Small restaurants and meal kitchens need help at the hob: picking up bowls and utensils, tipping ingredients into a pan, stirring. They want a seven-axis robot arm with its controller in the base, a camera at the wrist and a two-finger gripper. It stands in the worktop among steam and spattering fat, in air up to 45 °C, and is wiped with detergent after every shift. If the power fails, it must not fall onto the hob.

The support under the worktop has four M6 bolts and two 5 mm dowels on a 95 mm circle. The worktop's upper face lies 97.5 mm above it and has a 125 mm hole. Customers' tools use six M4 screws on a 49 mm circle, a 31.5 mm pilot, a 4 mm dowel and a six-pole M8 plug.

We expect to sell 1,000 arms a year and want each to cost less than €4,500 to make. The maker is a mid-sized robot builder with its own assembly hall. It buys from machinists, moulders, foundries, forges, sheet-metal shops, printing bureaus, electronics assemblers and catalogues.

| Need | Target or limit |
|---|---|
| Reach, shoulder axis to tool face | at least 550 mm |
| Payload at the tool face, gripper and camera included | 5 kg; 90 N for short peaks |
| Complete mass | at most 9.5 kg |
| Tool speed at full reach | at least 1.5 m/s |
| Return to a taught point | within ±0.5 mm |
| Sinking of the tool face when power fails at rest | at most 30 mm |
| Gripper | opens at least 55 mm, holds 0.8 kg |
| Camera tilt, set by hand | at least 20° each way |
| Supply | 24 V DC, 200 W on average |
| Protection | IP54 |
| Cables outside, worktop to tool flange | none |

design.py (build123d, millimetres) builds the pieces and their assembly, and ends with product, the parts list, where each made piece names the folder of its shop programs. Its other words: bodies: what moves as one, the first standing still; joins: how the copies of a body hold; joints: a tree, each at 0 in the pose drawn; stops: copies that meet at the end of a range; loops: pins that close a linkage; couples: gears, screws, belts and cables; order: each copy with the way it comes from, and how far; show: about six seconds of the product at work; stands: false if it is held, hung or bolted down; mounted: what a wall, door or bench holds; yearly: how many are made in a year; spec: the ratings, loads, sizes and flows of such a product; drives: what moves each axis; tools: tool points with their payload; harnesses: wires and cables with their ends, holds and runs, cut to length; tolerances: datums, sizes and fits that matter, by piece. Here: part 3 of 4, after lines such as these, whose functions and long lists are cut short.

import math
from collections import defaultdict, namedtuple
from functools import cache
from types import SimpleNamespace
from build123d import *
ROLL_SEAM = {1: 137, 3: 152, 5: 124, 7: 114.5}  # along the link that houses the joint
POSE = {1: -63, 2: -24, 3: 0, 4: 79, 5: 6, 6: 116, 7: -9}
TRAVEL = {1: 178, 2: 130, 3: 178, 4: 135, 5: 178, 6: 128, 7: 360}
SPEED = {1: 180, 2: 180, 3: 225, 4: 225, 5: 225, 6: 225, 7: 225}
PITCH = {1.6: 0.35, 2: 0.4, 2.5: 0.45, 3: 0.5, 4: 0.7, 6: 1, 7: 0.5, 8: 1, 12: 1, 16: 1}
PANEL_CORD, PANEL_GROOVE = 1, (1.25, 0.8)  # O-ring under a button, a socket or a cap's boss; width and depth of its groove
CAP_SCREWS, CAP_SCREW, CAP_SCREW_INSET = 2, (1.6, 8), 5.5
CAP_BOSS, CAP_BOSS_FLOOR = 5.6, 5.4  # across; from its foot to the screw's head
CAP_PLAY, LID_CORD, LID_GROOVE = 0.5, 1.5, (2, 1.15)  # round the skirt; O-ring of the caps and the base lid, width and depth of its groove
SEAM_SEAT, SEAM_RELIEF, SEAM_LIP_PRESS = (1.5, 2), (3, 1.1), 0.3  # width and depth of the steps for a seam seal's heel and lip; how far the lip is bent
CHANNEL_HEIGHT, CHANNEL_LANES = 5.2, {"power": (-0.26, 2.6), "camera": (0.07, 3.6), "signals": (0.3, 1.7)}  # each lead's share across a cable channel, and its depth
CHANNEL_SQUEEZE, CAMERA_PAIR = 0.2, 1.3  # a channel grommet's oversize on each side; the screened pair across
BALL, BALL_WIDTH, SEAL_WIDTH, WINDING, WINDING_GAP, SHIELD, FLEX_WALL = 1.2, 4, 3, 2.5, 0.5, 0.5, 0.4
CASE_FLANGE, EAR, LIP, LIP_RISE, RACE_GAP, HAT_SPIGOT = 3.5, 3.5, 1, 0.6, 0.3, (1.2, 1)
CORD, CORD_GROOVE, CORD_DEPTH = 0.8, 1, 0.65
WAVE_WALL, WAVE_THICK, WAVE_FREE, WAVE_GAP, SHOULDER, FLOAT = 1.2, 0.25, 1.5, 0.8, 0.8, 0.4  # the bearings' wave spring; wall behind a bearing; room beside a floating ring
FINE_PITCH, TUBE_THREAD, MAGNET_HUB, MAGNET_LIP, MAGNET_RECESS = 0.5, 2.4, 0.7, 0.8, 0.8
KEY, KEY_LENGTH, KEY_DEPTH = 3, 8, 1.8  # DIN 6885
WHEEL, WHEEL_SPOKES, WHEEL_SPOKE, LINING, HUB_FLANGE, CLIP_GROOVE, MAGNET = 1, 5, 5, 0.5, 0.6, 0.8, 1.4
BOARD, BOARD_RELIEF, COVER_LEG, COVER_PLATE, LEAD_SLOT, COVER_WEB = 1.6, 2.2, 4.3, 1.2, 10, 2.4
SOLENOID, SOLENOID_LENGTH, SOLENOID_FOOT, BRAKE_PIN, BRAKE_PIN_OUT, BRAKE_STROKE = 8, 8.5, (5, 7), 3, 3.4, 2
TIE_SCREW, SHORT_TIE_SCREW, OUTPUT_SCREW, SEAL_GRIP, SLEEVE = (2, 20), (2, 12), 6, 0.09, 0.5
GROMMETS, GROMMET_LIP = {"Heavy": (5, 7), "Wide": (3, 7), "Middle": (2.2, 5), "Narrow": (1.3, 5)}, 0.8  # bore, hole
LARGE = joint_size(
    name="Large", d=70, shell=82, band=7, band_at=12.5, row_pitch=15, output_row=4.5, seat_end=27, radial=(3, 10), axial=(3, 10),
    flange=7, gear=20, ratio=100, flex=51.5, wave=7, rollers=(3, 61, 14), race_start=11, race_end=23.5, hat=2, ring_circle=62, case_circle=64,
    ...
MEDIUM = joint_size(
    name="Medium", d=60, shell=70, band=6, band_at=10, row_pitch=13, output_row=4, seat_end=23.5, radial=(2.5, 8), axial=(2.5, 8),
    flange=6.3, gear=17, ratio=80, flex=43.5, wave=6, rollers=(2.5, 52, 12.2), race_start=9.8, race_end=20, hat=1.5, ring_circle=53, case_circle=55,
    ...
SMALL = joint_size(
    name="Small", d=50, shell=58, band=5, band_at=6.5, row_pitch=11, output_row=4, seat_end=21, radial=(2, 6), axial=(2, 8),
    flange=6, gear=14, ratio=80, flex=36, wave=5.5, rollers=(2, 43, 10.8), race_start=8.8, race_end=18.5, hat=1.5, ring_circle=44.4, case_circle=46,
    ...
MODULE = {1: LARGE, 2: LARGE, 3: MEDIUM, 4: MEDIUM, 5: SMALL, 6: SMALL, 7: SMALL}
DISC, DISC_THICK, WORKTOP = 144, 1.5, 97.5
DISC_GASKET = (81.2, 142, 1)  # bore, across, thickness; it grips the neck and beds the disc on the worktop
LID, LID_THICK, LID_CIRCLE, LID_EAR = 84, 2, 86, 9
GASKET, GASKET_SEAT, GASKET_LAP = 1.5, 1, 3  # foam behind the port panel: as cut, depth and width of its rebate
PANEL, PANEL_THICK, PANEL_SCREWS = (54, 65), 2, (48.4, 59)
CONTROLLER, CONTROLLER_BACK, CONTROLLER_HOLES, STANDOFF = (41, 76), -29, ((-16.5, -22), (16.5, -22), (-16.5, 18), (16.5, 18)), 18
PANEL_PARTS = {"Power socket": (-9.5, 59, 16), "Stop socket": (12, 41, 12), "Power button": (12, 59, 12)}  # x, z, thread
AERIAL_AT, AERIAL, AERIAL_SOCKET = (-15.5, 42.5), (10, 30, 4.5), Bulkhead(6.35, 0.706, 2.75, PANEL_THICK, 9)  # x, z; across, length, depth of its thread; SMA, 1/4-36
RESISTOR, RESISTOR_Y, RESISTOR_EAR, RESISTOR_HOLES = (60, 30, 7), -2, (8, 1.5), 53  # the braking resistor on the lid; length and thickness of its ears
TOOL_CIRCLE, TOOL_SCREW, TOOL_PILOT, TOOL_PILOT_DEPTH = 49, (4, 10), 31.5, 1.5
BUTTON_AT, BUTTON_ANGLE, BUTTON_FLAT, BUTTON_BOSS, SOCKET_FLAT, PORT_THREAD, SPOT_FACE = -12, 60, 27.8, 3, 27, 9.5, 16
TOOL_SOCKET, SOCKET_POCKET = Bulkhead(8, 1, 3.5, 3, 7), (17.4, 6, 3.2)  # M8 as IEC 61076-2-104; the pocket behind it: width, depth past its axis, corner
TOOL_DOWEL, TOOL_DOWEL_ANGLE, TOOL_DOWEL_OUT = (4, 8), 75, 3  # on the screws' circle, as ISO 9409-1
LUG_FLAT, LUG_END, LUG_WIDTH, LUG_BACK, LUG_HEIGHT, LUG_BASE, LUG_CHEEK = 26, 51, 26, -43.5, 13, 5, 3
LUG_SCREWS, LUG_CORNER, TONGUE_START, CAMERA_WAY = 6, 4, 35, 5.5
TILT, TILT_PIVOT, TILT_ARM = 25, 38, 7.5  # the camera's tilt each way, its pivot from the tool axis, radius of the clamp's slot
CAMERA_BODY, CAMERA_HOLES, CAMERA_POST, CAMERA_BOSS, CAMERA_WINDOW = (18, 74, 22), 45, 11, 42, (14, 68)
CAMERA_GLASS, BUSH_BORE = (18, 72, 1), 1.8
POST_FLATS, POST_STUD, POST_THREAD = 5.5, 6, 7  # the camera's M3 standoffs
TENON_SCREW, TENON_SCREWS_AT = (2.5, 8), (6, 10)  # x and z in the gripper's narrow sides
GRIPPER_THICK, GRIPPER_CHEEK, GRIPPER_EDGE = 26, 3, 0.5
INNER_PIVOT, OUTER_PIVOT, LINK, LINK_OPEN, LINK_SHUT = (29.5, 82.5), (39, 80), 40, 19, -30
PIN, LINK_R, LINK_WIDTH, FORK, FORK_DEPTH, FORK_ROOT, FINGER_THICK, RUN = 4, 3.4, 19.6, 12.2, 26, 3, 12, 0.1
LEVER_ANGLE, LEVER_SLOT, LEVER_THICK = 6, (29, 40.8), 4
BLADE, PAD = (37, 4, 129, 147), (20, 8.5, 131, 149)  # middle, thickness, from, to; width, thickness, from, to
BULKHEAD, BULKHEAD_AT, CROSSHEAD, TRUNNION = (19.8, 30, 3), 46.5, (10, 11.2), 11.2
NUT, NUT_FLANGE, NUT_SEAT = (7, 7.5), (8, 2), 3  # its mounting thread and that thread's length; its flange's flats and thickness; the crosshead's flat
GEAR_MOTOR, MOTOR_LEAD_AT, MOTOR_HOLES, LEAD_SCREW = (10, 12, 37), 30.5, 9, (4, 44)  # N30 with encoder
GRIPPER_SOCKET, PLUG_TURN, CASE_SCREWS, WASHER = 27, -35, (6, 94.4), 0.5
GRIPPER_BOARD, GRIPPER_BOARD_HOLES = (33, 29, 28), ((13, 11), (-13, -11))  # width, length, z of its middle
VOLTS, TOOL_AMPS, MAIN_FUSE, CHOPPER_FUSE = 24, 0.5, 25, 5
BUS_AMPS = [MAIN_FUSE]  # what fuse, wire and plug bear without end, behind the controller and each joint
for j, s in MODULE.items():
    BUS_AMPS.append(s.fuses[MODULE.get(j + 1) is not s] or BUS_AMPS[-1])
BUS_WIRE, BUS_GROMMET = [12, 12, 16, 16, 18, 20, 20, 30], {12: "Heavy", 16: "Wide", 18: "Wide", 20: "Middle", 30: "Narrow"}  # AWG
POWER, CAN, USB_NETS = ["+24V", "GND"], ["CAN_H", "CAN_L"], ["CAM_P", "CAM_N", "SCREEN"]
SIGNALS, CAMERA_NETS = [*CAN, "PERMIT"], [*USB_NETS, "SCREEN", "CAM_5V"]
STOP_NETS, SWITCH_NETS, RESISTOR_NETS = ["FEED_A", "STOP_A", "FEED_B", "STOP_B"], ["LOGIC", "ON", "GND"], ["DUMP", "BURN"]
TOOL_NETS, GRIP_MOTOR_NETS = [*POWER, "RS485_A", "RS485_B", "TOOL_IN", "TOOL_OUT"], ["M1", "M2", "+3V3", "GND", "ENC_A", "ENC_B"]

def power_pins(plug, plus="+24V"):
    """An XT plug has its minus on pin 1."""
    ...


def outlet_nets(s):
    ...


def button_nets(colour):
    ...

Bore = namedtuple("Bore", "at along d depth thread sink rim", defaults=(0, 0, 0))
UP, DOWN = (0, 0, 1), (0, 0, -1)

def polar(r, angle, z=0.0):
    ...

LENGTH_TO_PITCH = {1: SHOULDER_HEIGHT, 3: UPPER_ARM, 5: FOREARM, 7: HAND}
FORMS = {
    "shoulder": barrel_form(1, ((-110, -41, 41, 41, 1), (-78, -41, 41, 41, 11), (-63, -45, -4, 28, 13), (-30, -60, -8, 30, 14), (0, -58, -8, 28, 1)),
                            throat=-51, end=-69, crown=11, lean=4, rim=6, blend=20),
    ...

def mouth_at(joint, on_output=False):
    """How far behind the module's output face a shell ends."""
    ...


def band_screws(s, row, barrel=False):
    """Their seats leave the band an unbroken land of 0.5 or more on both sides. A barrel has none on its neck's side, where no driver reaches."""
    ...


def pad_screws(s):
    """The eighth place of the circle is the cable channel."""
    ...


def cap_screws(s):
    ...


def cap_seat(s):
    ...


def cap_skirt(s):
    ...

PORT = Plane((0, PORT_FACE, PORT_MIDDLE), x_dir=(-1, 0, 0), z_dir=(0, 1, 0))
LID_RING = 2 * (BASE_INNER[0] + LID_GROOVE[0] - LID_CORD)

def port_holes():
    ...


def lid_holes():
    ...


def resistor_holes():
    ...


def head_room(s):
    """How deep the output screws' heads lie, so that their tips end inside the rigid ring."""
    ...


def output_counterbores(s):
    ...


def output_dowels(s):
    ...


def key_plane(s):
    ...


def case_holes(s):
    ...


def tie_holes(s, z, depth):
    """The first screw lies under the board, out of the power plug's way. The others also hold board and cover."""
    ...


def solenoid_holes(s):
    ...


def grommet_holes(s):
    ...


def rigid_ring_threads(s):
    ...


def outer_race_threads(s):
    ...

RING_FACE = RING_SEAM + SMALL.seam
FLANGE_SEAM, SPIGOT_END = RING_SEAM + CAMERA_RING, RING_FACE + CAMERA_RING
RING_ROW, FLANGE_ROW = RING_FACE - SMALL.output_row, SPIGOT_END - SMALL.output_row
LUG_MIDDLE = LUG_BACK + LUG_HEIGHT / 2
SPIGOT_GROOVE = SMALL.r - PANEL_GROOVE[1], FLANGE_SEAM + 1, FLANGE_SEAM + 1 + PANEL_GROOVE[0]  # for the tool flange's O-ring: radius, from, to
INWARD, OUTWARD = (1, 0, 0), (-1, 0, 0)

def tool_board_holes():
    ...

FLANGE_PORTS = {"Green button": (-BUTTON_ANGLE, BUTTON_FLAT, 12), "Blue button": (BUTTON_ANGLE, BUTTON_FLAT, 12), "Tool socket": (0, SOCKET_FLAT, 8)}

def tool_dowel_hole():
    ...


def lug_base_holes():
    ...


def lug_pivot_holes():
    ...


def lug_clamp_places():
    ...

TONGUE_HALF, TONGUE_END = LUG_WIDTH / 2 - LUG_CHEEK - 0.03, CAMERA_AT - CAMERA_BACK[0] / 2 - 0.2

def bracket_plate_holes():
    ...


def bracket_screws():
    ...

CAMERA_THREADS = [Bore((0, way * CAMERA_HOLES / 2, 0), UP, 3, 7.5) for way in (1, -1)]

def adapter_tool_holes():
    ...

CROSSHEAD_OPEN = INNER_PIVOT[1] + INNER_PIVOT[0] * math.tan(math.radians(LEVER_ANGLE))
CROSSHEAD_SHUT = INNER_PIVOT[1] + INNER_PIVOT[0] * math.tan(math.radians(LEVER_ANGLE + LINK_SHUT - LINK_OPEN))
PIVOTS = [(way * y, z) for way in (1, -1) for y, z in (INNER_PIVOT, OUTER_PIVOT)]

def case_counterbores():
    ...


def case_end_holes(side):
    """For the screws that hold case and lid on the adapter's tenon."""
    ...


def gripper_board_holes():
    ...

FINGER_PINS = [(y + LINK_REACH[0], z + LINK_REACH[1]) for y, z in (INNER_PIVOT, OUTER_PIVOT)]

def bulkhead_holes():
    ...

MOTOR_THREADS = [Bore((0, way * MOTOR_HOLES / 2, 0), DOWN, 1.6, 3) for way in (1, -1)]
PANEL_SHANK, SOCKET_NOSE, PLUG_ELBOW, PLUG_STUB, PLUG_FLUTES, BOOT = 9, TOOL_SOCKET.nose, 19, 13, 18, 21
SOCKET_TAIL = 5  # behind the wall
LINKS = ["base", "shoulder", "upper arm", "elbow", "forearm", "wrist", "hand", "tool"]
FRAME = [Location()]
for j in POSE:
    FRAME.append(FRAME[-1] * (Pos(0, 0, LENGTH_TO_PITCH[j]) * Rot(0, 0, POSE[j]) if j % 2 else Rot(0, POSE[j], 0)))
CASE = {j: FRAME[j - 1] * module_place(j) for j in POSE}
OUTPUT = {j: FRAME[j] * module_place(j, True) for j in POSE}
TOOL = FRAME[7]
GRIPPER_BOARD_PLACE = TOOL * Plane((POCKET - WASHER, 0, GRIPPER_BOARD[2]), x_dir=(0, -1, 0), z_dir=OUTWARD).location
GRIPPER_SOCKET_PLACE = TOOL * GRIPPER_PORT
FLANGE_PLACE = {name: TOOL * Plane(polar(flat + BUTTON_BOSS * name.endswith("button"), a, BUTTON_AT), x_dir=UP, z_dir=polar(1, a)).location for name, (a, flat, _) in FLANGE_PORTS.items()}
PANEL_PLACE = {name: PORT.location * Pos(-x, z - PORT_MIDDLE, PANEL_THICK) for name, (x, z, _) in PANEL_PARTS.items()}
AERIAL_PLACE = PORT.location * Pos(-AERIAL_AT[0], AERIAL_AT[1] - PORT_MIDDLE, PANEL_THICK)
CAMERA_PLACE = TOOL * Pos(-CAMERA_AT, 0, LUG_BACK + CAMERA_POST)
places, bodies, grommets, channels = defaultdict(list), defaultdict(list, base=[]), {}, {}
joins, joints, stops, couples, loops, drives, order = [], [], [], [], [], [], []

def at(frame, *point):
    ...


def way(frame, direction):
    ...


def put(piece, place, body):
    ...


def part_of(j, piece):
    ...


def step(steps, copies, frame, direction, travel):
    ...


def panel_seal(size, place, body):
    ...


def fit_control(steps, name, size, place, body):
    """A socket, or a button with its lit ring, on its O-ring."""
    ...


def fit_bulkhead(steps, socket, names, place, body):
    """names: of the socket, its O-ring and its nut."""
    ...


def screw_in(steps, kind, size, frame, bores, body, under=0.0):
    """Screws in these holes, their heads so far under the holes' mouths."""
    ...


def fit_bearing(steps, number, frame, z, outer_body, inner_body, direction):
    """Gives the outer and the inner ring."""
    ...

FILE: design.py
def build_module(j):
    """Wave generator and brake hub are pressed on with the shaft's other end on an anvil, so that no force passes through the balls."""
    s, case, out, steps, shaft_steps = MODULE[j], CASE[j], OUTPUT[j], [], []
    fixed, turning, fast = LINKS[j - 1], LINKS[j], f"J{j} rotor"
    own = lambda piece, body, place=Location(): put(f"{s.name} {piece}", (out if body == turning else case) * place, body)
    housing, rear, shaft, output = own("motor housing", fixed), own("rear housing", fixed), own("motor shaft", fast), own("output shaft", turning)

    rear_steps = [{"put": [rear]}]
    joins.append([fit_bearing(rear_steps, s.shaft_ball[1], case, s.rear_ball, fixed, fast, DOWN)[0], rear, "glue"])
    order.append({"group": f"J{j} rear housing", "steps": rear_steps})

    shaft_steps.append({"put": [shaft]})
    joins.append([fit_bearing(shaft_steps, s.shaft_ball[1], case, s.front_ball, fixed, fast, DOWN)[1], shaft, "press"])
    step(shaft_steps, put("Rotor key", case * key_plane(s).location, fast), case, INWARD, 10)
    rotor = step(shaft_steps, own("rotor", fast), case, UP, 50)
    step(shaft_steps, own("rotor spacer", fast), case, UP, 30)
    order.append({"group": f"J{j} shaft", "steps": shaft_steps})

    hub = own("brake hub", fast)
    brake_steps = [{"put": [hub]}]
    lining = step(brake_steps, own("brake lining", fast, Pos(0, 0, s.wheel + WHEEL)), case, DOWN, 10)
    wheel = step(brake_steps, own("brake wheel", f"J{j} clutch", Pos(0, 0, s.wheel)), case, DOWN, 10)
    washer = step(brake_steps, own("brake washer", fast, Pos(0, 0, s.washer)), case, DOWN, 10)
    step(brake_steps, own("brake spring", fast), case, DOWN, 10)
    brake_steps.append({"put": [own("retaining ring", fast)], "in_place": "wound"})
    order.append({"group": f"J{j} brake hub", "steps": brake_steps})

    if j % 2 == 0:  # the dowels are pressed into the bare shaft, with its flange on an anvil
        dowel_steps = [{"put": [output]}]
        dowels = [put("Dowel pin {}x{}".format(*s.dowel), out * Pos(b.at) * Pos(0, 0, -s.dowel[1] / 2), turning) for b in output_dowels(s)]
        joins.extend([dowel, output, "press"] for dowel in step(dowel_steps, dowels, out, DOWN, 20))
        order.append({"group": f"J{j} output", "steps": dowel_steps})

    steps.append({"put": [housing]})
    seal = step(steps, own("shaft seal", fixed, Pos(0, 0, s.seal)), case, DOWN, 20)
    step(steps, own("bearing spring", fixed, Pos(0, 0, s.front_ball - WAVE_GAP)), case, UP, 50)
    stator = step(steps, own("stator", fixed), case, UP, 50)
    step(steps, f"@J{j} shaft", case, UP, 70)
    step(steps, own("O-ring", fixed, Pos(0, 0, s.case_face + CORD_DEPTH / 2)), case, DOWN, 40)
    step(steps, own("flexspline", fixed), case, DOWN, 40)
    cam = step(steps, own("wave generator", fast), case, DOWN, 30)
    _, spline = step(steps, [own("crossed roller race", fixed), own("rigid ring", turning)], case, DOWN, 40)
    screw_in(steps, "Cap", s.axial, case, [b._replace(along=DOWN) for b in case_holes(s)], fixed, -CASE_FLANGE)
    step(steps, own("shield", fixed, Pos(0, 0, s.shield)), case, UP, 30)
    step(steps, f"@J{j} rear housing", case, UP, 30)
    screw_in(steps, "Cap", SHORT_TIE_SCREW, case, tie_holes(s, s.board - BOARD_RELIEF, 0)[:1], fixed)
    step(steps, f"@J{j} brake hub", case, UP, 30)
    motor_magnet = step(steps, own("motor encoder ring", fast), case, UP, 30)
    for z, direction in ((s.shaft_end - BALL_WIDTH, UP), (s.shaft_start, DOWN)):
        joins.append([fit_bearing(steps, s.tube_ball[1], case, z, fast, turning, direction)[0], shaft, "glue"])
    step(steps, own("O-ring", turning, Pos(0, 0, s.flange + CORD_DEPTH / 2)), case, DOWN, 20)
    step(steps, output if j % 2 else f"@J{j} output", case, DOWN, 80)
    screw_in(steps, "Cap", (s.axial[0], OUTPUT_SCREW), out, output_counterbores(s), turning, head_room(s))
    sleeve = step(steps, own("wire sleeve", turning), case, DOWN, 80)
    step(steps, own("output encoder ring", turning), case, UP, 30)
    brake = step(steps, [put(piece, case * Pos(-s.pin_r, 0, s.board), body) for piece, body in (("Brake solenoid", fixed), ("Brake pin", f"J{j} brake"))], case, UP, 30)
    screw_in(steps, "Cap", (2, 6), case, solenoid_holes(s), fixed, -BOARD)
    step(steps, own("drive board", fixed, Pos(0, 0, s.board)), case, UP, 30)
    step(steps, own("joint cover", fixed, Pos(0, 0, s.board + BOARD)), case, UP, 30)
    grommets[j] = [put(f"{size} grommet", case * Pos(0, 0, s.board + BOARD) * Pos(b.at), fixed) for size, b in zip((BUS_GROMMET[BUS_WIRE[j]], "Narrow"), grommet_holes(s))]
    steps.append({"put": grommets[j], "in_place": "opened"})
    screw_in(steps, "Cap", TIE_SCREW, case, tie_holes(s, s.cover_top, 0)[1:], fixed)
    order.append({"group": f"J{j} module", "steps": steps})

    joins.extend([[seal, housing, "press"], [stator, housing, "glue"], [cam, shaft, "press"], [hub, shaft, "press"],
                  [motor_magnet, hub, "glue"], [lining, hub, "glue"], [sleeve, output, "glue"]])
    axis = {"at": at(FRAME[j], 0, 0, ROLL_SEAM[j] - LENGTH_TO_PITCH[j] if j % 2 else 0), "axis": way(case, DOWN)}
    # The controller sets this range, and keeps the links off each other within it.
    joints.append({"name": f"J{j}", "type": "hinge", "on": fixed, "moves": turning, **axis, "range": [-TRAVEL[j] - POSE[j], TRAVEL[j] - POSE[j]]})
    joints.append({"name": fast, "type": "hinge", "on": fixed, "moves": fast, **axis})
    joints.append({"name": f"J{j} clutch", "type": "hinge", "on": fast, "moves": f"J{j} clutch", **axis, "holds_by": [washer, wheel]})
    joints.append({"name": f"J{j} brake", "type": "slide", "on": fixed, "moves": f"J{j} brake", "at": at(case, -s.pin_r, 0, s.board), "axis": axis["axis"],
                   "range": [0, BRAKE_STROKE], "holds_by": brake})  # drawn with the coil on; it drops into the next gap of the wheel
    couples.append({"follows": fast, "drive": f"J{j}", "ratio": s.ratio, "between": [cam, spline], "unit": True})
    drives.append({"joint": f"J{j}", "by": [stator, rotor], "rated": s.rated, "peak": s.peak, "speed": SPEED[j], "brake": True})


def fit_band(s, frame, row, body, barrel=False):
    """A circle of radial screws, and the band that seals them. It is a closed ring that is stretched over the shell"""
    screw_in(order, "Sealing countersunk", s.radial, frame, band_screws(s, row, barrel), body)
    order.append({"put": [put(f"{s.name} band", frame * Pos(0, 0, row), body)], "in_place": "opened"})


def build_base():
    origin, base = Location(), put("Base housing", Location(), "base")
    disc_steps = [{"put": [put("Worktop disc", Pos(0, 0, WORKTOP + DISC_GASKET[2]), "base")]}]
    gasket = step(disc_steps, put("Worktop gasket", Pos(0, 0, WORKTOP), "base"), origin, DOWN, 20)
    order.extend([{"group": "disc", "steps": disc_steps}, {"put": [base]}])
    step(order, "@disc", origin, UP, 60)
    joins.extend([["Worktop disc-1", gasket, "glue"], [gasket, base, "press"]])


def fit_controller():
    """The leads are plugged into the first joint through the open foot, and into the controller before it slides in. The panel comes last."""
    origin, board_steps, panel_steps = Location(), [], []
    board_steps.append({"put": [put("Controller board", Pos(0, 0, LID_THICK + STANDOFF), "base")]})
    step(board_steps, [put("Standoff", Pos(x, y, LID_THICK), "base") for x, y in CONTROLLER_HOLES], origin, DOWN, 20)
    screw_in(board_steps, "Cap", (2.5, 6), origin, [Bore((x, y, LID_THICK + STANDOFF + BOARD), DOWN, 0, 0) for x, y in CONTROLLER_HOLES], "base")
    order.extend([{"group": "controller", "steps": board_steps}, {"put": ["@controller"], "path": [[0, 0, 15], [0, 95, 0]]}])
    step(order, put("Lid O-ring", Pos(0, 0, LID_THICK + LID_GROOVE[1] / 2), "base"), origin, DOWN, 30)
    lid_steps = [{"put": [put("Base lid", origin, "base")]}]
    step(lid_steps, put("Braking resistor", Pos(0, RESISTOR_Y, LID_THICK), "base"), origin, UP, 20)
    screws = screw_in(lid_steps, "Countersunk", (2.5, 8), origin, resistor_holes(), "base")
    step(lid_steps, [put("Nut M2.5", Pos(*b.at[:2], LID_THICK + RESISTOR_EAR[1]), "base") for b in resistor_holes()], origin, UP, 20)
    order.append({"group": "lid", "steps": lid_steps})
    step(order, "@lid", origin, DOWN, 30)
    screws += screw_in(order, "Countersunk", (2.5, 8), origin, lid_holes(), "base")[-len(CONTROLLER_HOLES):]
    joins.extend([screw, "Base lid-1", "glue"] for screw in screws)  # soft sealant under the heads inside the O-ring
    panel_steps.append({"put": [put("Port panel", PORT.location, "base")]})
    joins.append([step(panel_steps, put("Panel gasket", PORT.location * Pos(0, 0, -GASKET_SEAT), "base"), PORT.location, DOWN, 20), "Port panel-1", "glue"])
    fit_bulkhead(panel_steps, AERIAL_SOCKET, ("Aerial socket", "Aerial O-ring", "Aerial nut"), AERIAL_PLACE, "base")
    for name, place in PANEL_PLACE.items():
        fit_control(panel_steps, name, PANEL_PARTS[name][2], place, "base")
        step(panel_steps, put(f"Panel nut M{PANEL_PARTS[name][2]}", place * Pos(0, 0, -PANEL_THICK - 2), "base"), place, DOWN, 20)
    order.append({"group": "panel", "steps": panel_steps})
    step(order, "@panel", PORT.location, UP, 40)
    screw_in(order, "Cap", (2.5, 6), origin, port_holes(), "base", -PANEL_THICK)
    step(order, put("Aerial", AERIAL_PLACE, "base"), AERIAL_PLACE, UP, 20)


def build_link(j):
    """Puts a joint's module into the link before it, and the next shell on its output."""
    s, out, link = MODULE[j], OUTPUT[j], LINKS[j]
    build_module(j)
    step(order, f"@J{j} module", CASE[j], DOWN, 100)
    fit_band(s, CASE[j], s.fixed_row, LINKS[j - 1], j % 2 == 0)
    if j == 1:
        fit_controller()
    shell = put(f"{link.capitalize()} shell" if j < 7 else "Camera ring", FRAME[j], link)
    shell_steps = [{"put": [shell]}]
    seal = step(shell_steps, put(f"{s.name} seam seal", out * Pos(0, 0, mouth_at(j, True) - SEAM_SEAT[1]), link), out, UP, 10)
    joins.append([seal, shell, "press"])
    order.append({"group": f"{link} shell", "steps": shell_steps})
    step(order, f"@{link} shell", out, DOWN, 90)
    if j % 2:
        return fit_band(s, out, s.output_row, link)
    channels[j] = put(f"{s.name} channel grommet", out, link)
    order.append({"put": [channels[j]], "path": [way(out, (s.channel_end - cap_skirt(s) + 1, 0, 0)), way(out, (0, 0, -30))]})
    joins.append([channels[j], shell, "press"])
    screw_in(order, "Cap", s.pad_screw, out, pad_screws(s), link)
    seals = [panel_seal(CAP_SCREW[0], out * Pos(b.at) * Rot(180, 0, 0), link) for b in cap_screws(s)]
    step(order, [*seals, put(f"{s.name} cap O-ring", out * Pos(0, 0, cap_seat(s) + LID_GROOVE[0] - LID_CORD / 2), link)], out, DOWN, 30)
    step(order, put(f"{s.name} cap", out * Pos(0, 0, cap_seat(s)) * Rot(180, 0, 0), link), out, DOWN, 30)
    screw_in(order, "Cap", CAP_SCREW, out, cap_screws(s), link, -CAP_BOSS_FLOOR)


def build_tool_end():
    camera_steps, housing_steps, flange_steps = [], [], []
    lug = step(order, put("Camera lug", TOOL, "tool"), TOOL, OUTWARD, 30)
    screw_in(order, "Countersunk", (2.5, 10), TOOL, lug_base_holes()[1:], "tool")
    joins.append([step(order, put("Lug sleeve", TOOL, "tool"), TOOL, OUTWARD, 30), lug, "press"])
    bush = step(order, put("Camera bush", TOOL * Plane((-LUG_FLAT - LUG_BASE, 0, LUG_MIDDLE), z_dir=OUTWARD).location, "tool"), TOOL, OUTWARD, 40)
    joins.append([bush, "Camera ring-1", "press"])
    camera_steps.append({"put": [put("Camera bracket", TOOL, "camera")]})
    step(camera_steps, put("Camera tongue", TOOL, "camera"), TOOL, UP, 30)
    screw_in(camera_steps, "Countersunk", (2.5, 8), TOOL, bracket_screws(), "camera")
    sensor_steps = [{"put": [put("Depth camera", CAMERA_PLACE, "camera")]}]
    step(sensor_steps, [put("Camera standoff", CAMERA_PLACE * Pos(*b.at[:2], -CAMERA_POST), "camera") for b in CAMERA_THREADS], TOOL, DOWN, 20)
    order.append({"group": "depth camera", "steps": sensor_steps})
    step(camera_steps, "@depth camera", TOOL, UP, 30)
    screw_in(camera_steps, "Button", (3, 8), TOOL, bracket_plate_holes()[:2], "camera")
    order.append({"group": "camera", "steps": camera_steps})
    step(order, "@camera", TOOL, OUTWARD, 40)
    screw_in(order, "Stainless countersunk", (3, 10), TOOL, lug_pivot_holes(), "camera")
    clamps = screw_in(order, "Stainless cap", (2.5, 8), TOOL, lug_clamp_places(), "camera")
    joints.append({"name": "camera tilt", "type": "hinge", "on": "tool", "moves": "camera", "at": at(TOOL, -TILT_PIVOT, 0, LUG_MIDDLE), "axis": way(TOOL, (0, 1, 0)),
                   "range": [-TILT, TILT], "holds_by": [clamps[0], lug]})
    stops.extend({"joint": "camera tilt", "at": end, "between": [clamps[0], lug]} for end in (-TILT, TILT))
    step(order, put("Tool board", TOOL * Pos(0, 0, SPIGOT_END), "tool"), TOOL, UP, 30)
    screw_in(order, "Cap", (2, 6), TOOL, tool_board_holes(), "tool", -BOARD)
    housing_steps.append({"put": [put("Camera housing", TOOL, "camera")]})
    joins.append([step(housing_steps, put("Camera glass", TOOL, "camera"), TOOL, DOWN, 40), "Camera housing-1", "glue"])
    order.append({"group": "camera housing", "steps": housing_steps})
    step(order, "@camera housing", TOOL, UP, 50)
    step(order, [put("Tapping screw", TOOL * Plane(b.at, z_dir=DOWN).location, "camera") for b in bracket_plate_holes()[2:]], TOOL, DOWN, 20)
    flange = put("Tool flange", TOOL, "tool")
    flange_steps.append({"put": [flange]})
    dowel = put("Dowel pin {}x{}".format(*TOOL_DOWEL), TOOL * Pos(tool_dowel_hole().at) * Pos(0, 0, TOOL_DOWEL_OUT - TOOL_DOWEL[1]), "tool")
    joins.append([step(flange_steps, dowel, TOOL, UP, 20), flange, "press"])
    fit_bulkhead(flange_steps, TOOL_SOCKET, ("Tool socket", "O-ring M8", "Panel nut M8"), FLANGE_PLACE["Tool socket"], "tool")
    for name, place in FLANGE_PLACE.items():
        if name.endswith("button"):
            joins.append([step(flange_steps, put("Button boss", place * Pos(0, 0, -BUTTON_BOSS), "tool"), place, UP, 20), flange, "glue"])
            fit_control(flange_steps, name, FLANGE_PORTS[name][2], place, "tool")
    order.append({"group": "flange", "steps": flange_steps})
    order.append({"put": [put("Flange O-ring", TOOL * Pos(0, 0, sum(SPIGOT_GROOVE[1:]) / 2), "tool")], "in_place": "opened"})
    step(order, "@flange", TOOL, UP, 40)
    fit_band(SMALL, TOOL, FLANGE_ROW, "tool")


def build_gripper():
    steps, drive_steps, across = [], [], Rot(0, 90, 0)
    case, lid = put("Gripper case", TOOL, "tool"), put("Gripper lid", TOOL, "tool")
    drive_steps.append({"put": [put("Gripper motor", TOOL * Pos(0, 0, BULKHEAD_AT), "tool"), put("Lead screw", TOOL * Pos(0, 0, BULKHEAD_AT), "lead screw")]})
    step(drive_steps, put("Motor bulkhead", TOOL * Pos(0, 0, BULKHEAD_AT), "tool"), TOOL, UP, 60)
    screw_in(drive_steps, "Countersunk", (1.6, 5), TOOL * Pos(0, 0, BULKHEAD_AT), bulkhead_holes(), "tool")
    nut_steps = [{"put": [put("Crosshead", TOOL * Pos(0, 0, CROSSHEAD_OPEN) * across, "crosshead")]}]
    step(nut_steps, put("Lead nut", TOOL * Pos(0, 0, CROSSHEAD_OPEN + NUT_SEAT), "crosshead"), TOOL, UP, 20)
    step(drive_steps, "@crosshead", TOOL, UP, 20)  # it is screwed on; the lead screw's thread isn't drawn
    order.extend([{"group": "crosshead", "steps": nut_steps}, {"group": "gripper drive", "steps": drive_steps}])
    axis = {"at": at(TOOL, 0, 0, CROSSHEAD_OPEN), "axis": way(TOOL, DOWN)}
    joints.append({"name": "grip", "type": "slide", "on": "tool", "moves": "crosshead", **axis, "range": [0, round(CROSSHEAD_OPEN - CROSSHEAD_SHUT, 1)]})
    joints.append({"name": "lead screw", "type": "hinge", "on": "tool", "moves": "lead screw", **axis})
    couples.append({"follows": "lead screw", "drive": "grip", "ratio": -360, "between": ["Lead screw-1", "Lead nut-1"], "unit": True})
    # 19 mN m on the screw, under a third of the stall torque, give 50 N, or 20 N at each pad. The screw locks itself, so the motor is off while it holds. The speed is without load.
    # Each grip ends with a short pull at the peak: 34 mN m give 90 N, so that greasy pads hold too.
    drives.append({"joint": "grip", "by": ["Gripper motor-1", "Lead screw-1"], "rated": 50, "peak": 90, "speed": 18})

    steps.append({"put": [case]})
    pins = step(steps, [put("Pivot pin", TOOL * Pos(-GRIPPER_THICK / 2, y, z) * across, "tool") for y, z in PIVOTS], TOOL, OUTWARD, 40)
    joins.extend([pin, case, "press"] for pin in pins)
    step(steps, [put("Board washer", GRIPPER_BOARD_PLACE * Pos(x, y, -WASHER), "tool") for x, y in GRIPPER_BOARD_HOLES], TOOL, OUTWARD, 40)
    step(steps, put("Gripper board", GRIPPER_BOARD_PLACE, "tool"), TOOL, OUTWARD, 40)
    screw_in(steps, "Cap", (2, 5), TOOL, gripper_board_holes(), "tool", -BOARD - WASHER)
    for side, frame in (("left", TOOL * Rot(0, 0, 180)), ("right", TOOL)):
        hinge = lambda point: {"at": at(frame, 0, *point), "axis": way(frame, INWARD)}
        drive_link, outer_link, finger = f"{side} drive link", f"{side} outer link", f"{side} finger"
        finger_steps = [{"put": [put("Finger", frame, finger)]}]
        pad = step(finger_steps, put("Finger pad", frame * Pos(0, BLADE[0], PAD[2]), finger), frame, UP, 30)
        for piece, pivot, body in (("Drive link", INNER_PIVOT, drive_link), ("Outer link", OUTER_PIVOT, outer_link)):
            place = frame * Pos(0, *pivot) * Rot(-LINK_OPEN, 0, 0)
            step(finger_steps, put(piece, place, body), place, DOWN, 20)
            joints.append({"name": body, "type": "hinge", "on": "tool", "moves": body, **hinge(pivot)})
        pins = step(finger_steps, [put("Finger pin", frame * Pos(-10, y, z) * across, finger) for y, z in FINGER_PINS], frame, OUTWARD, 30)
        joins.extend([[pad, bodies[finger][0], "glue"], *([pin, bodies[finger][0], "press"] for pin in pins)])
        joints.append({"name": finger, "type": "hinge", "on": drive_link, "moves": finger, **hinge(FINGER_PINS[0])})
        loops.append({"between": [finger, outer_link], **hinge(FINGER_PINS[1])})
        loops.append({"between": [drive_link, "crosshead"], "type": "slot", **hinge((0, CROSSHEAD_OPEN)), "along": way(frame, (0, *polar(1, 180 - LEVER_ANGLE)[:2]))})
        order.append({"group": finger, "steps": finger_steps})
        step(steps, f"@{finger}", TOOL, OUTWARD, 40)
        if side == "left":
            step(steps, "@gripper drive", TOOL, OUTWARD, 40)
    step(steps, put("Tool socket", GRIPPER_SOCKET_PLACE, "tool"), TOOL, OUTWARD, 40)
    step(steps, lid, TOOL, OUTWARD, 40)
    screw_in(steps, "Cap", (2, 16), TOOL, case_counterbores(), "tool", case_counterbores()[0].depth)
    step(steps, put("Panel nut M8", GRIPPER_SOCKET_PLACE, "tool"), GRIPPER_SOCKET_PLACE, UP, 20)
    order.append({"group": "gripper", "steps": steps})
    step(order, put("Gripper adapter", TOOL, "tool"), TOOL, UP, 20)
    screw_in(order, "Stainless cap", TOOL_SCREW, TOOL, adapter_tool_holes(), "tool")
    step(order, "@gripper", TOOL, UP, 30)
    screw_in(order, "Countersunk", TENON_SCREW, TOOL, case_end_holes(1) + case_end_holes(-1), "tool")
    socket = FLANGE_PLACE["Tool socket"]
    step(order, [put("Angled plug", socket, "tool"), put("Plug boot", socket * Pos(PLUG_STUB, 0, 2 + PLUG_ELBOW) * across, "tool")], socket, UP, 20)
    step(order, put("Angled plug", GRIPPER_SOCKET_PLACE, "tool"), GRIPPER_SOCKET_PLACE, UP, 20)


build_base()
for j in POSE:
    build_link(j)
build_tool_end()
build_gripper()


# 24 V, 8.3 A on average: power socket, 25 A blade fuse, two stop switches in series, then from board to board through every joint to the tool board.
# A comparator that lives on the bus burns up to 350 W of braking power in the resistor on the lid, behind its own 5 A fuse and a thermal fuse.
# Each of the stop socket's two loops carries 6.5 mA. Open or earthed, it tells the processor to brake the arm. Half a second later, whatever
# the processor does, it opens its own switches in the bus and in the PERMIT wire. That wire alone feeds the brake solenoids (40 mA each) and wakes
# the gate drivers, and no motor can feed it: the bridges go off and the pins drop. The loops and the latching power button have a 0.5 A fuse, and so has PERMIT.
# The controller keeps the turn of J7 in a ferroelectric memory; without power the brake holds it.
# Each drive board makes its own 3.3 V, feeds its motor (0.07 N m an amp), and carries both encoder chips. CAN FD is twisted together with PERMIT.
# The camera's USB runs as a screened 90 ohm pair that parts at J3, J5, J7 and the tool board; the screen has a pin in each plug.
# The tool board makes the camera's 5 V with an isolated converter, so that no motor current returns by the screen. It reads and lights the two buttons,
# and gives 24 V (fused at 0.5 A) and RS485 to the gripper's board, which drives its 12 V motor at half duty with up to 0.7 A and reads its encoder.
BUS_LENGTH = [(125, 130), (240, 226), (148, 146), (226, 214), (131, 127), (182, 178), (109, 106), (136, 134)]  # power, signals: to the next plug, or to a pitch joint's channel
CAMERA_LENGTH = {1: 268, 2: 133, 3: 240, 4: 120, 5: 222, 6: 102, 7: 168}  # from the plug or tie ahead of each joint to the next tie or channel, or to the tool board
# Behind a pitch joint the leads reach 45 beyond the tube's mouth, where the next module is plugged in; the slack then coils up in the neck.
SERVICE_LENGTH = {j: round(ROLL_SEAM[j + 1] - MODULE[j].r + 45) for j in (2, 4, 6)}
SERVICE_COIL = {2: (15, 67, 15), 4: (12, 57, 13), 6: (11, 48, 13)}  # y, z, radius
SERVICE_TILT = 25  # the coil leans with the neck's sloping wall
CUP_BOW = ((0, 0.12, -9), (0, 0.45, -15), (-0.2, 0.72, -16), (-0.55, 0.6, -21), (-0.7, 0.25, -33))  # the same slack for a barrel's module: x and y in radii of the roll joint, z
PITCH_TIE_ANGLE = 240  # on a pitch joint's cover the camera's lead is tied pointing at the shaft
PAIR_CABLE = "2x0.03 screened twisted pair robot cable"
COLOURS = ["yellow", "green", "white", "blue", "grey", "violet"]
harnesses = []


def header(board, ref, **more):
    return {"board": board, "ref": ref, **more}


def terminal(copy, by, frame, point, out, row=INWARD, **more):
    return {"on": copy, "by": by, "at": at(frame, *point), "out": way(frame, out), "row": way(frame, row), **more}


def along(frame, *points):
    return [at(frame, *point) for point in points]


def colour(k, net):
    return "red" if net.endswith("V") or net == "VIN" else "black" if net == "GND" else COLOURS[k]


def lead(name, after, start, end, via, nets, gauge, amps, holds=(), pins=range(1, 7)):
    """via: lengths, points and holds between the ends. pins: those of the first end."""
    harnesses.append({"name": name, "after": after, "ends": {"a": start, "b": end}, "holds": dict(holds),
                      "runs": [{"via": ["a", *via, "b"], **({"cover": "twisted"} if nets[:2] == CAN else {})}],
                      "wires": [[net, f"a.{pins[k]}", f"b.{k + 1}", f"AWG{gauge} PTFE flex {colour(k, net)}", amps] for k, net in enumerate(nets)]})


def wire_module(j):
    s, case, board = MODULE[j], CASE[j], part_of(j, "drive board")
    winding = terminal(part_of(j, "stator"), "lead", case, (0, s.stator / 2 - 1.6, s.stack_end + 1.2), (0, 1, 0), pitch=2.2)
    lead(f"J{j} motor", board, winding, header(board, "J5", out=way(case, DOWN)), [18 + (s is LARGE), at(case, 0, s.phase_y, s.case_end + 1)], "UVW", s.phase_wire, s.amps[0])
    coil = terminal(f"Brake solenoid-{j}", "lead", case, (-s.pin_r, 2.6, s.board + SOLENOID_LENGTH), UP, pitch=1)
    lead(f"J{j} brake", board, coil, header(board, "J6", out=way(case, UP)), [18, at(case, 0.5 - s.pin_r, 6.3, s.board + 12.5)], ["PERMIT", "BRAKE"], 30, 0.04)


def through_shaft(j, angle):
    s = MODULE[j]
    return along(OUTPUT[j], *(polar(s.passage / 4 - 0.3, angle, z) for z in (s.board + 3, s.board / 2, 2)))


def in_channel(j, kind, r, bow=0):
    share, depth = CHANNEL_LANES[kind]
    return at(OUTPUT[j], -r, share * MODULE[j].channel, -depth - bow)


def channel_hold(j, kind):
    return {"by": channels[j], "at": in_channel(j, kind, MODULE[j].r + 2), "along": way(OUTPUT[j], OUTWARD), "after": channels[j]}


def to_plug(j, side):
    """From a joint's output face, or from its channel, to the next board. side: -1 for the power, 1 for the signals."""
    if j == 7:
        return along(TOOL, *(polar(r, side * 90 + a, RING_FACE + z) for r, a, z in ((7, 120, 4), (11, 210, 7), (11, 300, 9))))
    n, case = MODULE[j + 1], CASE[j + 1]
    if j % 2 == 0:
        y, z, r = SERVICE_COIL[j]
        turns = [polar(r - side, 90 - side * a, a / 60 - 5) for a in range(45, 406, 45)]
        return along(FRAME[j] * Pos(0, y, z) * Rot(-SERVICE_TILT, 0, 0), *turns)
    bow = along(OUTPUT[j], *((u * MODULE[j].r, side * v * MODULE[j].r, z) for u, v, z in CUP_BOW))
    if side > 0:
        return bow + along(case, (n.r + 12, -8, n.board), (n.signal_plug[0] + 4, n.signal_plug[1] - 3, n.board + 13))
    return bow + along(case, (n.r + 14, 2, n.board - 2), (n.r + 1, n.plug_end + 2, n.board + 8), (n.inlet.x + 6, n.plug_end + 8, n.board + 12))


def wire_bus(j):
    """From a joint's board through its shaft to the next board."""
    s, board, target = MODULE[j], part_of(j, "drive board"), part_of(j + 1, "drive board") if j < 7 else "Tool board-1"
    outlet = 0 if MODULE.get(j + 1) is s else 2
    plus = f"{outlet_nets(s)[outlet]}>+24V".removeprefix("+24V>")
    power = power_pins(MODULE[j + 1].inlet.plug if j < 7 else "JST SH 2", plus)
    for k, (kind, nets, pins, gauge, amps, side) in enumerate((("power", power, [2 if net == "GND" else outlet + 1 for net in power], BUS_WIRE[j], BUS_AMPS[j], -1),
                                                               ("signals", SIGNALS if j < 7 else CAN, (1, 2, 3), max(28, BUS_WIRE[j]), 0.3, 1))):
        holds = {"relief": {"by": grommets[j][k], "at": at(CASE[j], 0, side * s.pigtail, s.board + BOARD + 5), "along": way(CASE[j], UP), "after": grommets[j][k]}}
        via = [4, "relief", BUS_LENGTH[j][k], at(CASE[j], 0, side * (s.pigtail + 2) / 2, s.board + 7 + s.pigtail / 2), *through_shaft(j, side * 105)]
        if j % 2 == 0:
            holds["channel"] = channel_hold(j, kind)
            via += [in_channel(j, kind, 7, 2.5), "channel", SERVICE_LENGTH[j], in_channel(j, kind, s.channel_end + 1)]
        end = header(target, f"J{k + 1}", fitted_in_place=True, **({"out": way(CASE[j + 1], (0, 1, 0))} if j < 7 and kind == "power" else {}))
        lead(f"{LINKS[j].capitalize()} {kind}", channels.get(j, f"@{LINKS[j]} shell"), header(board, f"J{k + 3}", out=way(CASE[j], UP), after=board), end,
             via + to_plug(j, side), nets, gauge, amps, holds, pins)

def wire_base():
    controller, board = "Controller board-1", part_of(1, "drive board")
    lead("Base power", "@J1 module", header(controller, "J2", keyed="key"), header(board, "J1", keyed="label", out=way(CASE[1], (0, 1, 0))),
         [BUS_LENGTH[0][0], [16, -24, 60], [27, -14, 48], [29, 2, 50], [27, 15, 66]], power_pins("XT60"), BUS_WIRE[0], BUS_AMPS[0])
    lead("Base signals", "@J1 module", header(controller, "J3"), header(board, "J2"), [BUS_LENGTH[0][1], [4, 12, 40], [-6, 0, 42], [-20, 8, 44], [-14, 20, 48], [2, 28, 56]], SIGNALS, 28, 0.3)
    for name, ref, nets, gauge, amps, pitch, via in (
            ("Power socket", "J1", power_pins("XT60", "VIN"), BUS_WIRE[0], BUS_AMPS[0], 5, [105, [-7, 26, 57], [8, 12, 54], [8, -8, 56], [-6, -16, 62]]),
            ("Stop socket", "J4", STOP_NETS, 28, 0.01, 1.5, [105, [8, 28, 40], [-6, 18, 36], [-6, 2, 36], [8, -6, 37]]),
            ("Power button", "J5", SWITCH_NETS, 28, 0.02, 1.5, [95, [14, 28, 56], [27, 12, 48], [26, -6, 44], [17, -2, 42]])):
        start = terminal(f"{name}-1", "solder", PANEL_PLACE[name], (0, 0, -PANEL_SHANK), DOWN, pitch=pitch, after=f"{name}-1")
        lead(name, "@panel", start, header(controller, ref, keyed="key", after=controller), via, nets, gauge, amps)
    jack = terminal("Aerial socket-1", "lead", AERIAL_PLACE, (0, 0, -PANEL_THICK - SOCKET_TAIL), DOWN, after="Aerial socket-1")
    harnesses.append({"name": "Aerial lead", "after": "@panel", "ends": {"a": jack, "b": header(controller, "J8", exit=[0, -1, 0], after=controller)},
                      "runs": [["a", 100, [-14, 28, 41], [-6, 14, 32], [8, 13, 30], [17, 26, 27], "b"]],
                      "cables": [{"kind": "micro coax", "d": 1.13, "from": "a", "to": "b"}]})
    resistor = terminal("Braking resistor-1", "lead", Pos(0, RESISTOR_Y, LID_THICK), (0, RESISTOR[1] / 2, RESISTOR[2] / 2), (0, 1, 0), pitch=3, after="Braking resistor-1")
    lead("Braking resistor", "@lid", resistor, header(controller, "J10", after=controller), [90, [2, 26, 7], [6, 26, 14], [0, 8, 13]], RESISTOR_NETS, 18, CHOPPER_FUSE)


def on_cover(j, y):
    """Where the camera's lead lies on a roll joint's cover."""
    s = MODULE[j]
    return -s.plug_window, y, s.cover_top + 1.7


def camera_plug(j, side, **more):
    return terminal(part_of(j, "joint cover"), "PicoBlade 3", CASE[j], on_cover(j, -4), (0, side, 0), **more)


def wire_camera(j):
    """One stretch, through a roll joint and the pitch joint behind it. Its plugs pass the shafts, so it is fitted and renewed ready-made.
    It is tied to the covers of J2 to J7, so that each joint twists a length of its own and none drags it over the mouth of a shaft.
    Through J7, which turns twice as far, the pair and its drain are single fine wires, twisted together: 4600 degrees a metre along the shaft, where they bear 5400."""
    s, name, cover, first = MODULE[j], f"{LINKS[j].capitalize()} camera lead", part_of(j, "joint cover"), j == 1
    if first:
        start, holds, via = header("Controller board-1", "J9", after="Controller board-1"), {}, [CAMERA_LENGTH[j], [4, 20, 50], at(CASE[j], 4, 0, s.board + 16)]
    else:
        start = camera_plug(j, 1, mates=f"{LINKS[j - 2].capitalize()} camera lead.b", after=cover)
        holds = {"tie": {"tie": cover, "at": at(CASE[j], *on_cover(j, 4)), "along": way(CASE[j], (0, 1, 0)), "after": cover}}
        via = [5, "tie", CAMERA_LENGTH[j], *along(CASE[j], (-7, 11, s.cover_top + 9), (-2, 6, s.cover_top + 15))]
    via += through_shaft(j, 0)
    if j == 7:
        coil = along(TOOL, *(polar(r, a, RING_FACE + z) for r, a, z in ((5, 20, 3), (8, 80, 6), (5, 140, 8))))
        lead(name, "@tool shell", start, header("Tool board-1", "J3"), via + coil, USB_NETS, 32, 0.02, holds)
        harnesses[-1]["runs"][0]["cover"] = "twisted"
        return
    n, case, next_cover = MODULE[j + 1], CASE[j + 1], part_of(j + 1, "joint cover")
    web = n.plug_window - COVER_WEB
    holds["pitch tie"] = {"tie": next_cover, "at": at(case, web, n.pigtail / 2 - 2, n.cover_top + 2), "along": way(case, polar(1, PITCH_TIE_ANGLE)), "after": next_cover}
    via += [*along(OUTPUT[j], (s.passage / 4, 0, -10), (-0.2 * s.r, 0, -22)),
            *along(case, (n.r + 14, 6, n.board - 3), (n.r - 1, 15, n.cover_top), (web + 8, 17, n.cover_top + 4)),
            "pitch tie", CAMERA_LENGTH[j + 1], *through_shaft(j + 1, 0), in_channel(j + 1, "camera", 7, 2.5),
            "channel", SERVICE_LENGTH[j + 1], in_channel(j + 1, "camera", n.channel_end + 1), *to_plug(j + 1, 1)[:-1]]
    cores = [[f"GND>{net}" if first and net == "SCREEN" else net, str(k + 1), str(k + 1), "drain" if net == "SCREEN" else COLOURS[k], 0.02] for k, net in enumerate(USB_NETS)]
    harnesses.append({"name": name, "after": channels[j + 1], "ends": {"a": start, "b": camera_plug(j + 2, -1)}, "holds": holds | {"channel": channel_hold(j + 1, "camera")}, "runs": [["a", *via, "b"]],
                      "cables": [{"kind": PAIR_CABLE, "d": CAMERA_PAIR, "from": "a", "to": "b", "cores": cores}]})


def wire_camera_end():
    bush = {"by": "Camera bush-1", "at": at(TOOL, -LUG_FLAT, 0, LUG_MIDDLE), "along": way(TOOL, OUTWARD), "after": "Camera bush-1"}
    camera = terminal("Depth camera-1", "JST SH 5", CAMERA_PLACE, (-3, 0, -3), INWARD, (0, 1, 0), fitted_in_place=True, after="Tool board-1")
    run = ["a", 70, *along(TOOL * Pos(0, 0, LUG_MIDDLE), (-4, -7, 2), (7, -7, 0), (7, 6, 0), (-6, 5, 0), (-15, 0, 0)), "bush",
           70, *along(TOOL, (-TONGUE_START - 5, 0, LUG_MIDDLE), (-TONGUE_END, 0, LUG_MIDDLE)), "b"]
    harnesses.append({"name": "Camera", "after": "Camera bush-1", "ends": {"a": header("Tool board-1", "J7"), "b": camera}, "holds": {"bush": bush}, "runs": [run],
                      "wires": [[CAMERA_NETS[k], f"a.{k + 1}", f"b.{k + 1}", f"AWG28 PTFE flex {shade}", 0.4] for k, shade in ((3, "black"), (4, "red"))],
                      "cables": [{"kind": PAIR_CABLE, "d": CAMERA_PAIR, "from": "a", "to": "b",
                                  "cores": [[net, str(k + 1), str(k + 1), "drain" if net == "SCREEN" else COLOURS[k], 0.02] for k, net in enumerate(USB_NETS)]}]})


def wire_tool_end():
    tail = -TOOL_SOCKET.wall - SOCKET_TAIL
    for name, ref, nets, amps in (("Tool socket", "J4", ["+24V>TOOL_24V", *TOOL_NETS[1:]], 0.2),
                                  ("Green button", "J5", button_nets("GREEN"), 0.01), ("Blue button", "J6", button_nets("BLUE"), 0.01)):
        loop = [polar(r, FLANGE_PORTS[name][0] + a, z) for r, a, z in ((11, 30, -9), (16, 80, -6.5), (18, 130, -6.5), (16, 170, -7))]
        start = terminal(f"{name}-1", "lead", FLANGE_PLACE[name], (0, 0, -PANEL_SHANK if name.endswith("button") else tail), DOWN, (0, 1, 0), pitch=0.9)
        lead(name, "Tool board-1", start, header("Tool board-1", ref, keyed="colour"), [64, *along(TOOL, *loop)], nets, 30, amps)
    socket = FLANGE_PLACE["Tool socket"]
    ends = {"a": terminal("Tool socket-1", "M8 6", socket, (PLUG_STUB + BOOT, 0, 2 + PLUG_ELBOW), INWARD, UP, drawn="Angled plug-1"),
            "b": terminal("Tool socket-2", "M8 6", GRIPPER_SOCKET_PLACE, (PLUG_STUB, 0, 2 + PLUG_ELBOW), INWARD, UP, drawn="Angled plug-2")}
    harnesses.append({"name": "Gripper lead", "ends": ends, "runs": [["a", 90, *along(TOOL, (47, -5, 40), (34, -23, 53), (17, -39, 48)), "b"]],
                      "cables": [{"kind": "4x0.08 black robot cable", "d": 2.6, "from": "a", "to": "b",
                                  "cores": [[net, str(k + 1), str(k + 1), COLOURS[k], 0.2] for k, net in enumerate(TOOL_NETS[:4])]}]})
    lead("Gripper socket", "Tool socket-2", terminal("Tool socket-2", "lead", GRIPPER_SOCKET_PLACE, (0, 0, tail), DOWN, pitch=0.9), header("Gripper board-1", "J1"),
         [24, *along(TOOL, (-3, -8.3, 24.5), (-6.5, -10, 19.5))], TOOL_NETS[:4], 30, 0.2)
    lead("Gripper motor", "Tool socket-2", terminal("Gripper motor-1", "lead", TOOL, (0, GEAR_MOTOR[1] / 2, BULKHEAD_AT - MOTOR_LEAD_AT), (0, 1, 0), pitch=0.8),
         header("Gripper board-1", "J2"), [26, *along(TOOL, (-3, 12, 16.5), (-7, 12.5, 21))], GRIP_MOTOR_NETS, 30, 0.4)


wire_base()
for j in POSE:
    wire_module(j)
    wire_bus(j)
for j in ROLL_SEAM:
    wire_camera(j)
wire_camera_end()
wire_tool_end()


# ---------------------------------------------------------------- parts list
def threads(bores):
    return [{"male": False, "d": (b.thread or [b.d])[0], "pitch": PITCH[(b.thread or [b.d])[0]], "from": list(b.at),
             "to": list(Vector(b.at) + Vector(b.along) * (b.thread[1] if b.thread else b.depth))} for b in bores]


def thread(male, d, start, end, pitch=None):
    return {"male": male, "d": d, "pitch": pitch or PITCH[d], "from": [0, 0, start], "to": [0, 0, end]}


def made(name, material, finish, **more):
    return {name: {"folder": name.lower().replace(" ", "_"), "material": material, "finish": finish, **more}}


def bought(name, sold_as, material, finish, grams, **more):
    return {name: {"bought": sold_as, "material": material, "finish": finish, "grams": grams, **more}}


WHITE, BRIGHT, BLACK, HARD_BLACK = "#eeede8 paint", "anodised aluminium", "#161616 anodised", "#161616 hard anodised"
CASTING, BAR, SHEET = "aluminium A356", "aluminium 6061-T6", "aluminium 5052-H32"  # the castings are heat treated to T6
GRAMS = {"Large": dict(spline=95, race=98, hat=42, cam=66, stator=240, rotor=106, balls=(3.8, 3.2, 1.9, 1.5), magnets=(1.4, 3), spring=4.6),
         "Medium": dict(spline=58, race=61, hat=27, cam=40, stator=166, rotor=75, balls=(3.2, 2.6, 1.6, 1.2), magnets=(1.3, 2.5), spring=2.1),
         "Small": dict(spline=32, race=45, hat=20, cam=25, stator=82, rotor=26, balls=(2.2, 1.8, 1.1, 0.8), magnets=(1.2, 2.1), spring=0.9)}

pieces = {**made("Base housing", CASTING, WHITE), **made("Base lid", SHEET, BRIGHT), **made("Port panel", SHEET, BLACK),
          **made("Worktop disc", "stainless steel 304", "stainless steel"), **made("Controller board", "FR4", "green"), **made("Panel gasket", "foam", "black rubber"),
          **made("Worktop gasket", "rubber NBR", "light grey rubber")}
for name in FORMS:
    pieces |= made(f"{name.capitalize()} shell", CASTING, WHITE)
for s in (LARGE, MEDIUM, SMALL):
    g = GRAMS[s.name]
    reducer = f"strain wave reducer, short high-torque hat unit {s.gear} with crossed roller bearing ({s.rollers[0]} mm rollers on {s.rollers[1]}, outer ring {s.d} js6), {s.ratio} to 1, {s.rated} N m"
    motor = f"frameless torque motor {s.stator} x {s.stack}, bore {s.shaft}, 24 V, {s.motor} N m at {s.amps[0]} A, peak {s.amps[1]} A, 3000 rpm"
    for piece, material, finish in (("motor housing", BAR, BRIGHT), ("rear housing", BAR, BRIGHT), ("joint cover", BAR, BLACK), ("output shaft", "steel C45", "blackened steel"),
                                    ("motor shaft", "aluminium 7075-T6", "#55564f hard anodised"), ("rotor spacer", BAR, "aluminium"), ("shield", "galvanised steel DX51D", "zinc steel"),
                                    ("brake hub", "steel C45", "blackened steel"), ("brake wheel", "spring steel", "blackened steel"), ("brake washer", "spring steel", "blackened steel"),
                                    ("band", "rubber FKM", "black rubber"), ("seam seal", "rubber FKM", "light grey rubber"), ("cap", "ABS", "black plastic"),
                                    ("channel grommet", "rubber FKM", "black rubber"), ("drive board", "FR4", "green")):
        pieces |= made(f"{s.name} {piece}", material, finish)
    pieces |= bought(f"{s.name} rigid ring", reducer, "bearing steel", "grey steel", g["spline"], threads=threads(rigid_ring_threads(s)))
    pieces |= bought(f"{s.name} crossed roller race", reducer, "bearing steel", "ground steel", g["race"], threads=threads(outer_race_threads(s)))
    pieces |= bought(f"{s.name} flexspline", reducer, "alloy steel", "bright steel", g["hat"])
    pieces |= bought(f"{s.name} wave generator", reducer, "bearing steel", "bright steel", g["cam"])
    pieces |= bought(f"{s.name} stator", motor, "laminated silicon steel, copper", "copper", g["stator"])
    pieces |= bought(f"{s.name} rotor", motor, "steel ring with neodymium magnets", "nickel", g["rotor"])
    pieces |= bought(f"{s.name} shaft seal", f"rotary shaft seal {s.shaft} x {s.shaft_ball[0]} x {SEAL_WIDTH}, PTFE ring on an O-ring between two retainers", "PTFE", "black plastic", 1.5)
    pieces |= bought(f"{s.name} motor encoder ring", "multipole magnetic encoder ring {} x {}, 15 pole pairs, axial, 0.7 T".format(*s.motor_magnet), "bonded neodymium magnet", "dark grey steel", g["magnets"][0])
    pieces |= bought(f"{s.name} output encoder ring", f"absolute magnetic encoder ring on a threaded hub M{s.tube} x {FINE_PITCH}, one pole pair, axial and sinusoidal, 0.7 T",
                     "brass with bonded neodymium", "dark grey steel", g["magnets"][1], threads=[thread(False, s.tube, s.tube_end - TUBE_THREAD, s.tube_end, FINE_PITCH)])
    pieces |= bought(f"{s.name} bearing spring", "wave spring for a bore of {}, free height {}, {} waves, {} N".format(s.shaft_ball[0], WAVE_FREE, *s.preload), "spring steel", "bright steel", 0.2, flexible=True)
    size, length = s.radial
    pieces |= bought(f"Sealing countersunk screw M{size}x{length}", f"countersunk screw ISO 14581 M{size} x {length}, A4-80, with a sealing coat under the head", "stainless steel 316", "stainless steel",
                     round(0.007 * size * size * length, 2), threads=[thread(True, size, -0.6 * size, -length)])
    pieces[f"{s.name} O-ring"] = {"bought": f"ORING {s.cord_bore:g}x{CORD}"}
    pieces[f"{s.name} cap O-ring"] = {"bought": f"ORING {2 * cap_skirt(s):g}x{LID_CORD}"}
    pieces |= bought(f"{s.name} brake spring", "bearing preload disc spring {} x {} x {}, free height {}, {} N".format(*s.spring), "spring steel", "blackened steel", g["spring"], flexible=True)
    pieces |= bought(f"{s.name} brake lining", f"friction facing {2 * s.wheel_root:g} x {s.lining} x {LINING}, friction 0.35", "aramid fibre in phenolic resin", "brown plastic", 0.4)
    pieces |= bought(f"{s.name} wire sleeve", f"nylon liner tube {s.passage} x {SLEEVE}", "PA6", "white plastic", round(s.passage * s.board / 600, 1))
    pieces |= bought(f"{s.name} retaining ring", f"spiral retaining ring, light series, for a shaft of {s.clip[0]}", "spring steel", "bright steel", 0.6, flexible=True)
    for k, (bore, (d, number), ring_name) in enumerate((bore, ball, ring_name) for bore, ball in ((s.shaft, s.shaft_ball), (s.tube, s.tube_ball)) for ring_name in ("outer", "inner")):
        pieces |= bought(f"Bearing {number} {ring_name} ring", f"thin section ball bearing {number}-2RS C3, {bore} x {d} x {BALL_WIDTH}", "bearing steel", "ground steel", g["balls"][k])
for name, grams in (("Brake solenoid", 4), ("Brake pin", 0.6)):
    pieces |= bought(name, f"spring-applied pin brake solenoid 24 V 1 W, stroke {BRAKE_STROKE}", "steel", "nickel", grams)
for name, (bore, hole) in GROMMETS.items():
    pieces |= bought(f"{name} grommet", f"split strain relief grommet, bore {bore}, for a hole of {hole}", "rubber NBR", "black rubber", 0.1)
pieces |= bought("Camera bush", f"sealing cable bush, bore {BUSH_BORE}, for a hole of {CAMERA_WAY}", "rubber NBR", "black rubber", 0.3)
pieces |= {f"O-ring M{d}": {"bought": f"ORING {d}x{PANEL_CORD}"} for d in (CAP_SCREW[0], 8, 12, 16)} | {"Lid O-ring": {"bought": f"ORING {LID_RING:g}x{LID_CORD}"}}
pieces |= bought("Rotor key", f"parallel key DIN 6885 A {KEY} x {KEY} x {KEY_LENGTH}", "steel C45", "bright steel", 0.5)
pieces |= bought("Standoff", f"hexagon standoff M2.5 x {STANDOFF}", "brass", "brass", 2.5, threads=[thread(False, 2.5, 0, STANDOFF)])
for name, finish in (("Green button", "#3fd67f plastic"), ("Blue button", "#3f7fd6 plastic"), ("Power button", "white plastic")):
    sold_as = f"lit push button M12, 24 V, {'latching' if name == 'Power button' else name.split()[0].lower()}"
    pieces |= bought(name, sold_as, "stainless steel", "stainless steel", 7, threads=[thread(True, 12, 0, -PANEL_SHANK)]) | bought(f"{name} lens", sold_as, "PC", finish, 0.2)
for name, sold_as, d, grams, ends in (("Power socket", "circular panel socket M16, 2 poles, 25 A", 16, 14, (0, -PANEL_SHANK)), ("Stop socket", "circular panel socket M12, 4 poles", 12, 9, (0, -PANEL_SHANK)),
                                      ("Tool socket", "circular panel socket M8, 6 poles, rear mounting, with a flat", 8, 4, (-1, TOOL_SOCKET.nose))):
    pieces |= bought(name, sold_as, "brass", "nickel", grams, threads=[thread(True, d, *ends)])
    pieces |= bought(f"Panel nut M{d}", f"panel nut M{d} x 1", "brass", "nickel", d / 10, threads=[thread(False, d, 0, 2)])
for name, sold_as, material, finish, grams, *ends in (("Aerial socket", "SMA bulkhead jack with a U.FL lead", "brass", "brass", 4, -1, AERIAL_SOCKET.nose), ("Aerial nut", "panel nut 1/4-36", "brass", "brass", 0.4, 0, 2),
                                                      ("Aerial", "stub aerial 2.4 GHz, SMA", "brass in TPE", "black plastic", 5, AERIAL_SOCKET.nose - AERIAL[2], AERIAL_SOCKET.nose)):
    pieces |= bought(name, sold_as, material, finish, grams, threads=[thread(name.endswith("socket"), AERIAL_SOCKET.thread, *ends, AERIAL_SOCKET.pitch)])
pieces |= {"Aerial O-ring": {"bought": f"ORING {AERIAL_SOCKET.thread}x{PANEL_CORD}"}, "Nut M2.5": {"bought": "ISO4032 M2.5"}}
pieces |= bought("Braking resistor", "aluminium-housed braking resistor 2.2 ohm, 2 kJ a pulse, with thermal fuse 130 C", "aluminium", "aluminium", 28)
pieces |= bought("Angled plug", "angled circular plug M8, 6 poles", "brass", "nickel", 10, threads=[thread(False, 8, 2, SOCKET_NOSE)])
pieces |= bought("Plug boot", "angled circular plug M8, 6 poles", "TPE", "black rubber", 1)
pieces |= bought("Camera glass", "cover glass {} x {} x {}, anti-reflection coated".format(*CAMERA_GLASS), "glass", "clear", 3.2)
pieces |= bought("Depth camera", "stereo depth camera module, USB, 5 V 2 W", "aluminium", "black plastic", 50, threads=threads(CAMERA_THREADS))
pieces |= bought("Camera standoff", f"hexagon standoff M3 x {CAMERA_POST}, male and female", "brass", "nickel", 2.3,
                 threads=[thread(False, 3, 0, POST_THREAD), thread(True, 3, CAMERA_POST, CAMERA_POST + POST_STUD)])
for name in ("Camera ring", "Tool flange", "Camera lug", "Camera tongue", "Gripper adapter", "Button boss"):
    pieces |= made(name, BAR, BRIGHT)
for name in ("Gripper case", "Gripper lid", "Drive link", "Outer link"):
    pieces |= made(name, BAR, HARD_BLACK)
pieces |= made("Camera bracket", SHEET, BRIGHT) | made("Finger", BAR, BLACK) | made("Lug sleeve", "rubber FKM", "black rubber")
pieces |= {**made("Camera housing", "PC-ABS", "#cfd0d2 plastic"), **made("Tool board", "FR4", "green"), **made("Gripper board", "FR4", "green"),
           **made("Finger pad", "rubber FKM", "dark grey rubber"), **made("Crosshead", "stainless steel 303", "stainless steel"), **made("Motor bulkhead", SHEET, "aluminium")}
GRIP_DRIVE = "high-power gear motor N30, 12 V, 1100 rpm, 60 mN m at stall, with encoder, thrust bearing, lead screw Tr4 x 1 and flanged nut with a mounting thread"
pieces |= bought("Gripper motor", GRIP_DRIVE, "steel", "nickel", 16, threads=threads(MOTOR_THREADS))
pieces |= bought("Lead screw", GRIP_DRIVE, "stainless steel", "bright steel", 4)
pieces |= bought("Lead nut", GRIP_DRIVE, "bronze", "bronze", 2.4, threads=[thread(True, NUT[0], 0, -NUT[1])])
pieces |= {"Pivot pin": {"bought": f"ISO2338 {PIN}x{GRIPPER_THICK}"}, "Finger pin": {"bought": f"ISO2338 {PIN}x20"},
           "Tapping screw": {"bought": "TAPPING 2.2x6.5"}}
pieces |= bought("Board washer", f"nylon spacer washer 2.2 x 5 x {WASHER}", "PA6", "white plastic", 0.01)
pieces["Flange O-ring"] = {"bought": f"ORING {2 * SPIGOT_GROOVE[0]:g}x{PANEL_CORD}"}
STANDARDS = {"cap screw": "ISO4762", "countersunk screw": "ISO10642", "button screw": "ISO7380", "dowel pin": "ISO2338"}
pieces |= {name: {"bought": f"{standard} {name.split()[-1]}", **({"finish": "stainless steel"} if name.startswith("Stainless") else {})}
           for name in places for kind, standard in STANDARDS.items() if kind in name.lower() and name not in pieces}
pieces |= bought("Countersunk screw M1.6x5", "countersunk socket screw M1.6 x 5", "steel", "blackened steel", 0.1, threads=[thread(True, 1.6, -1, -5)])
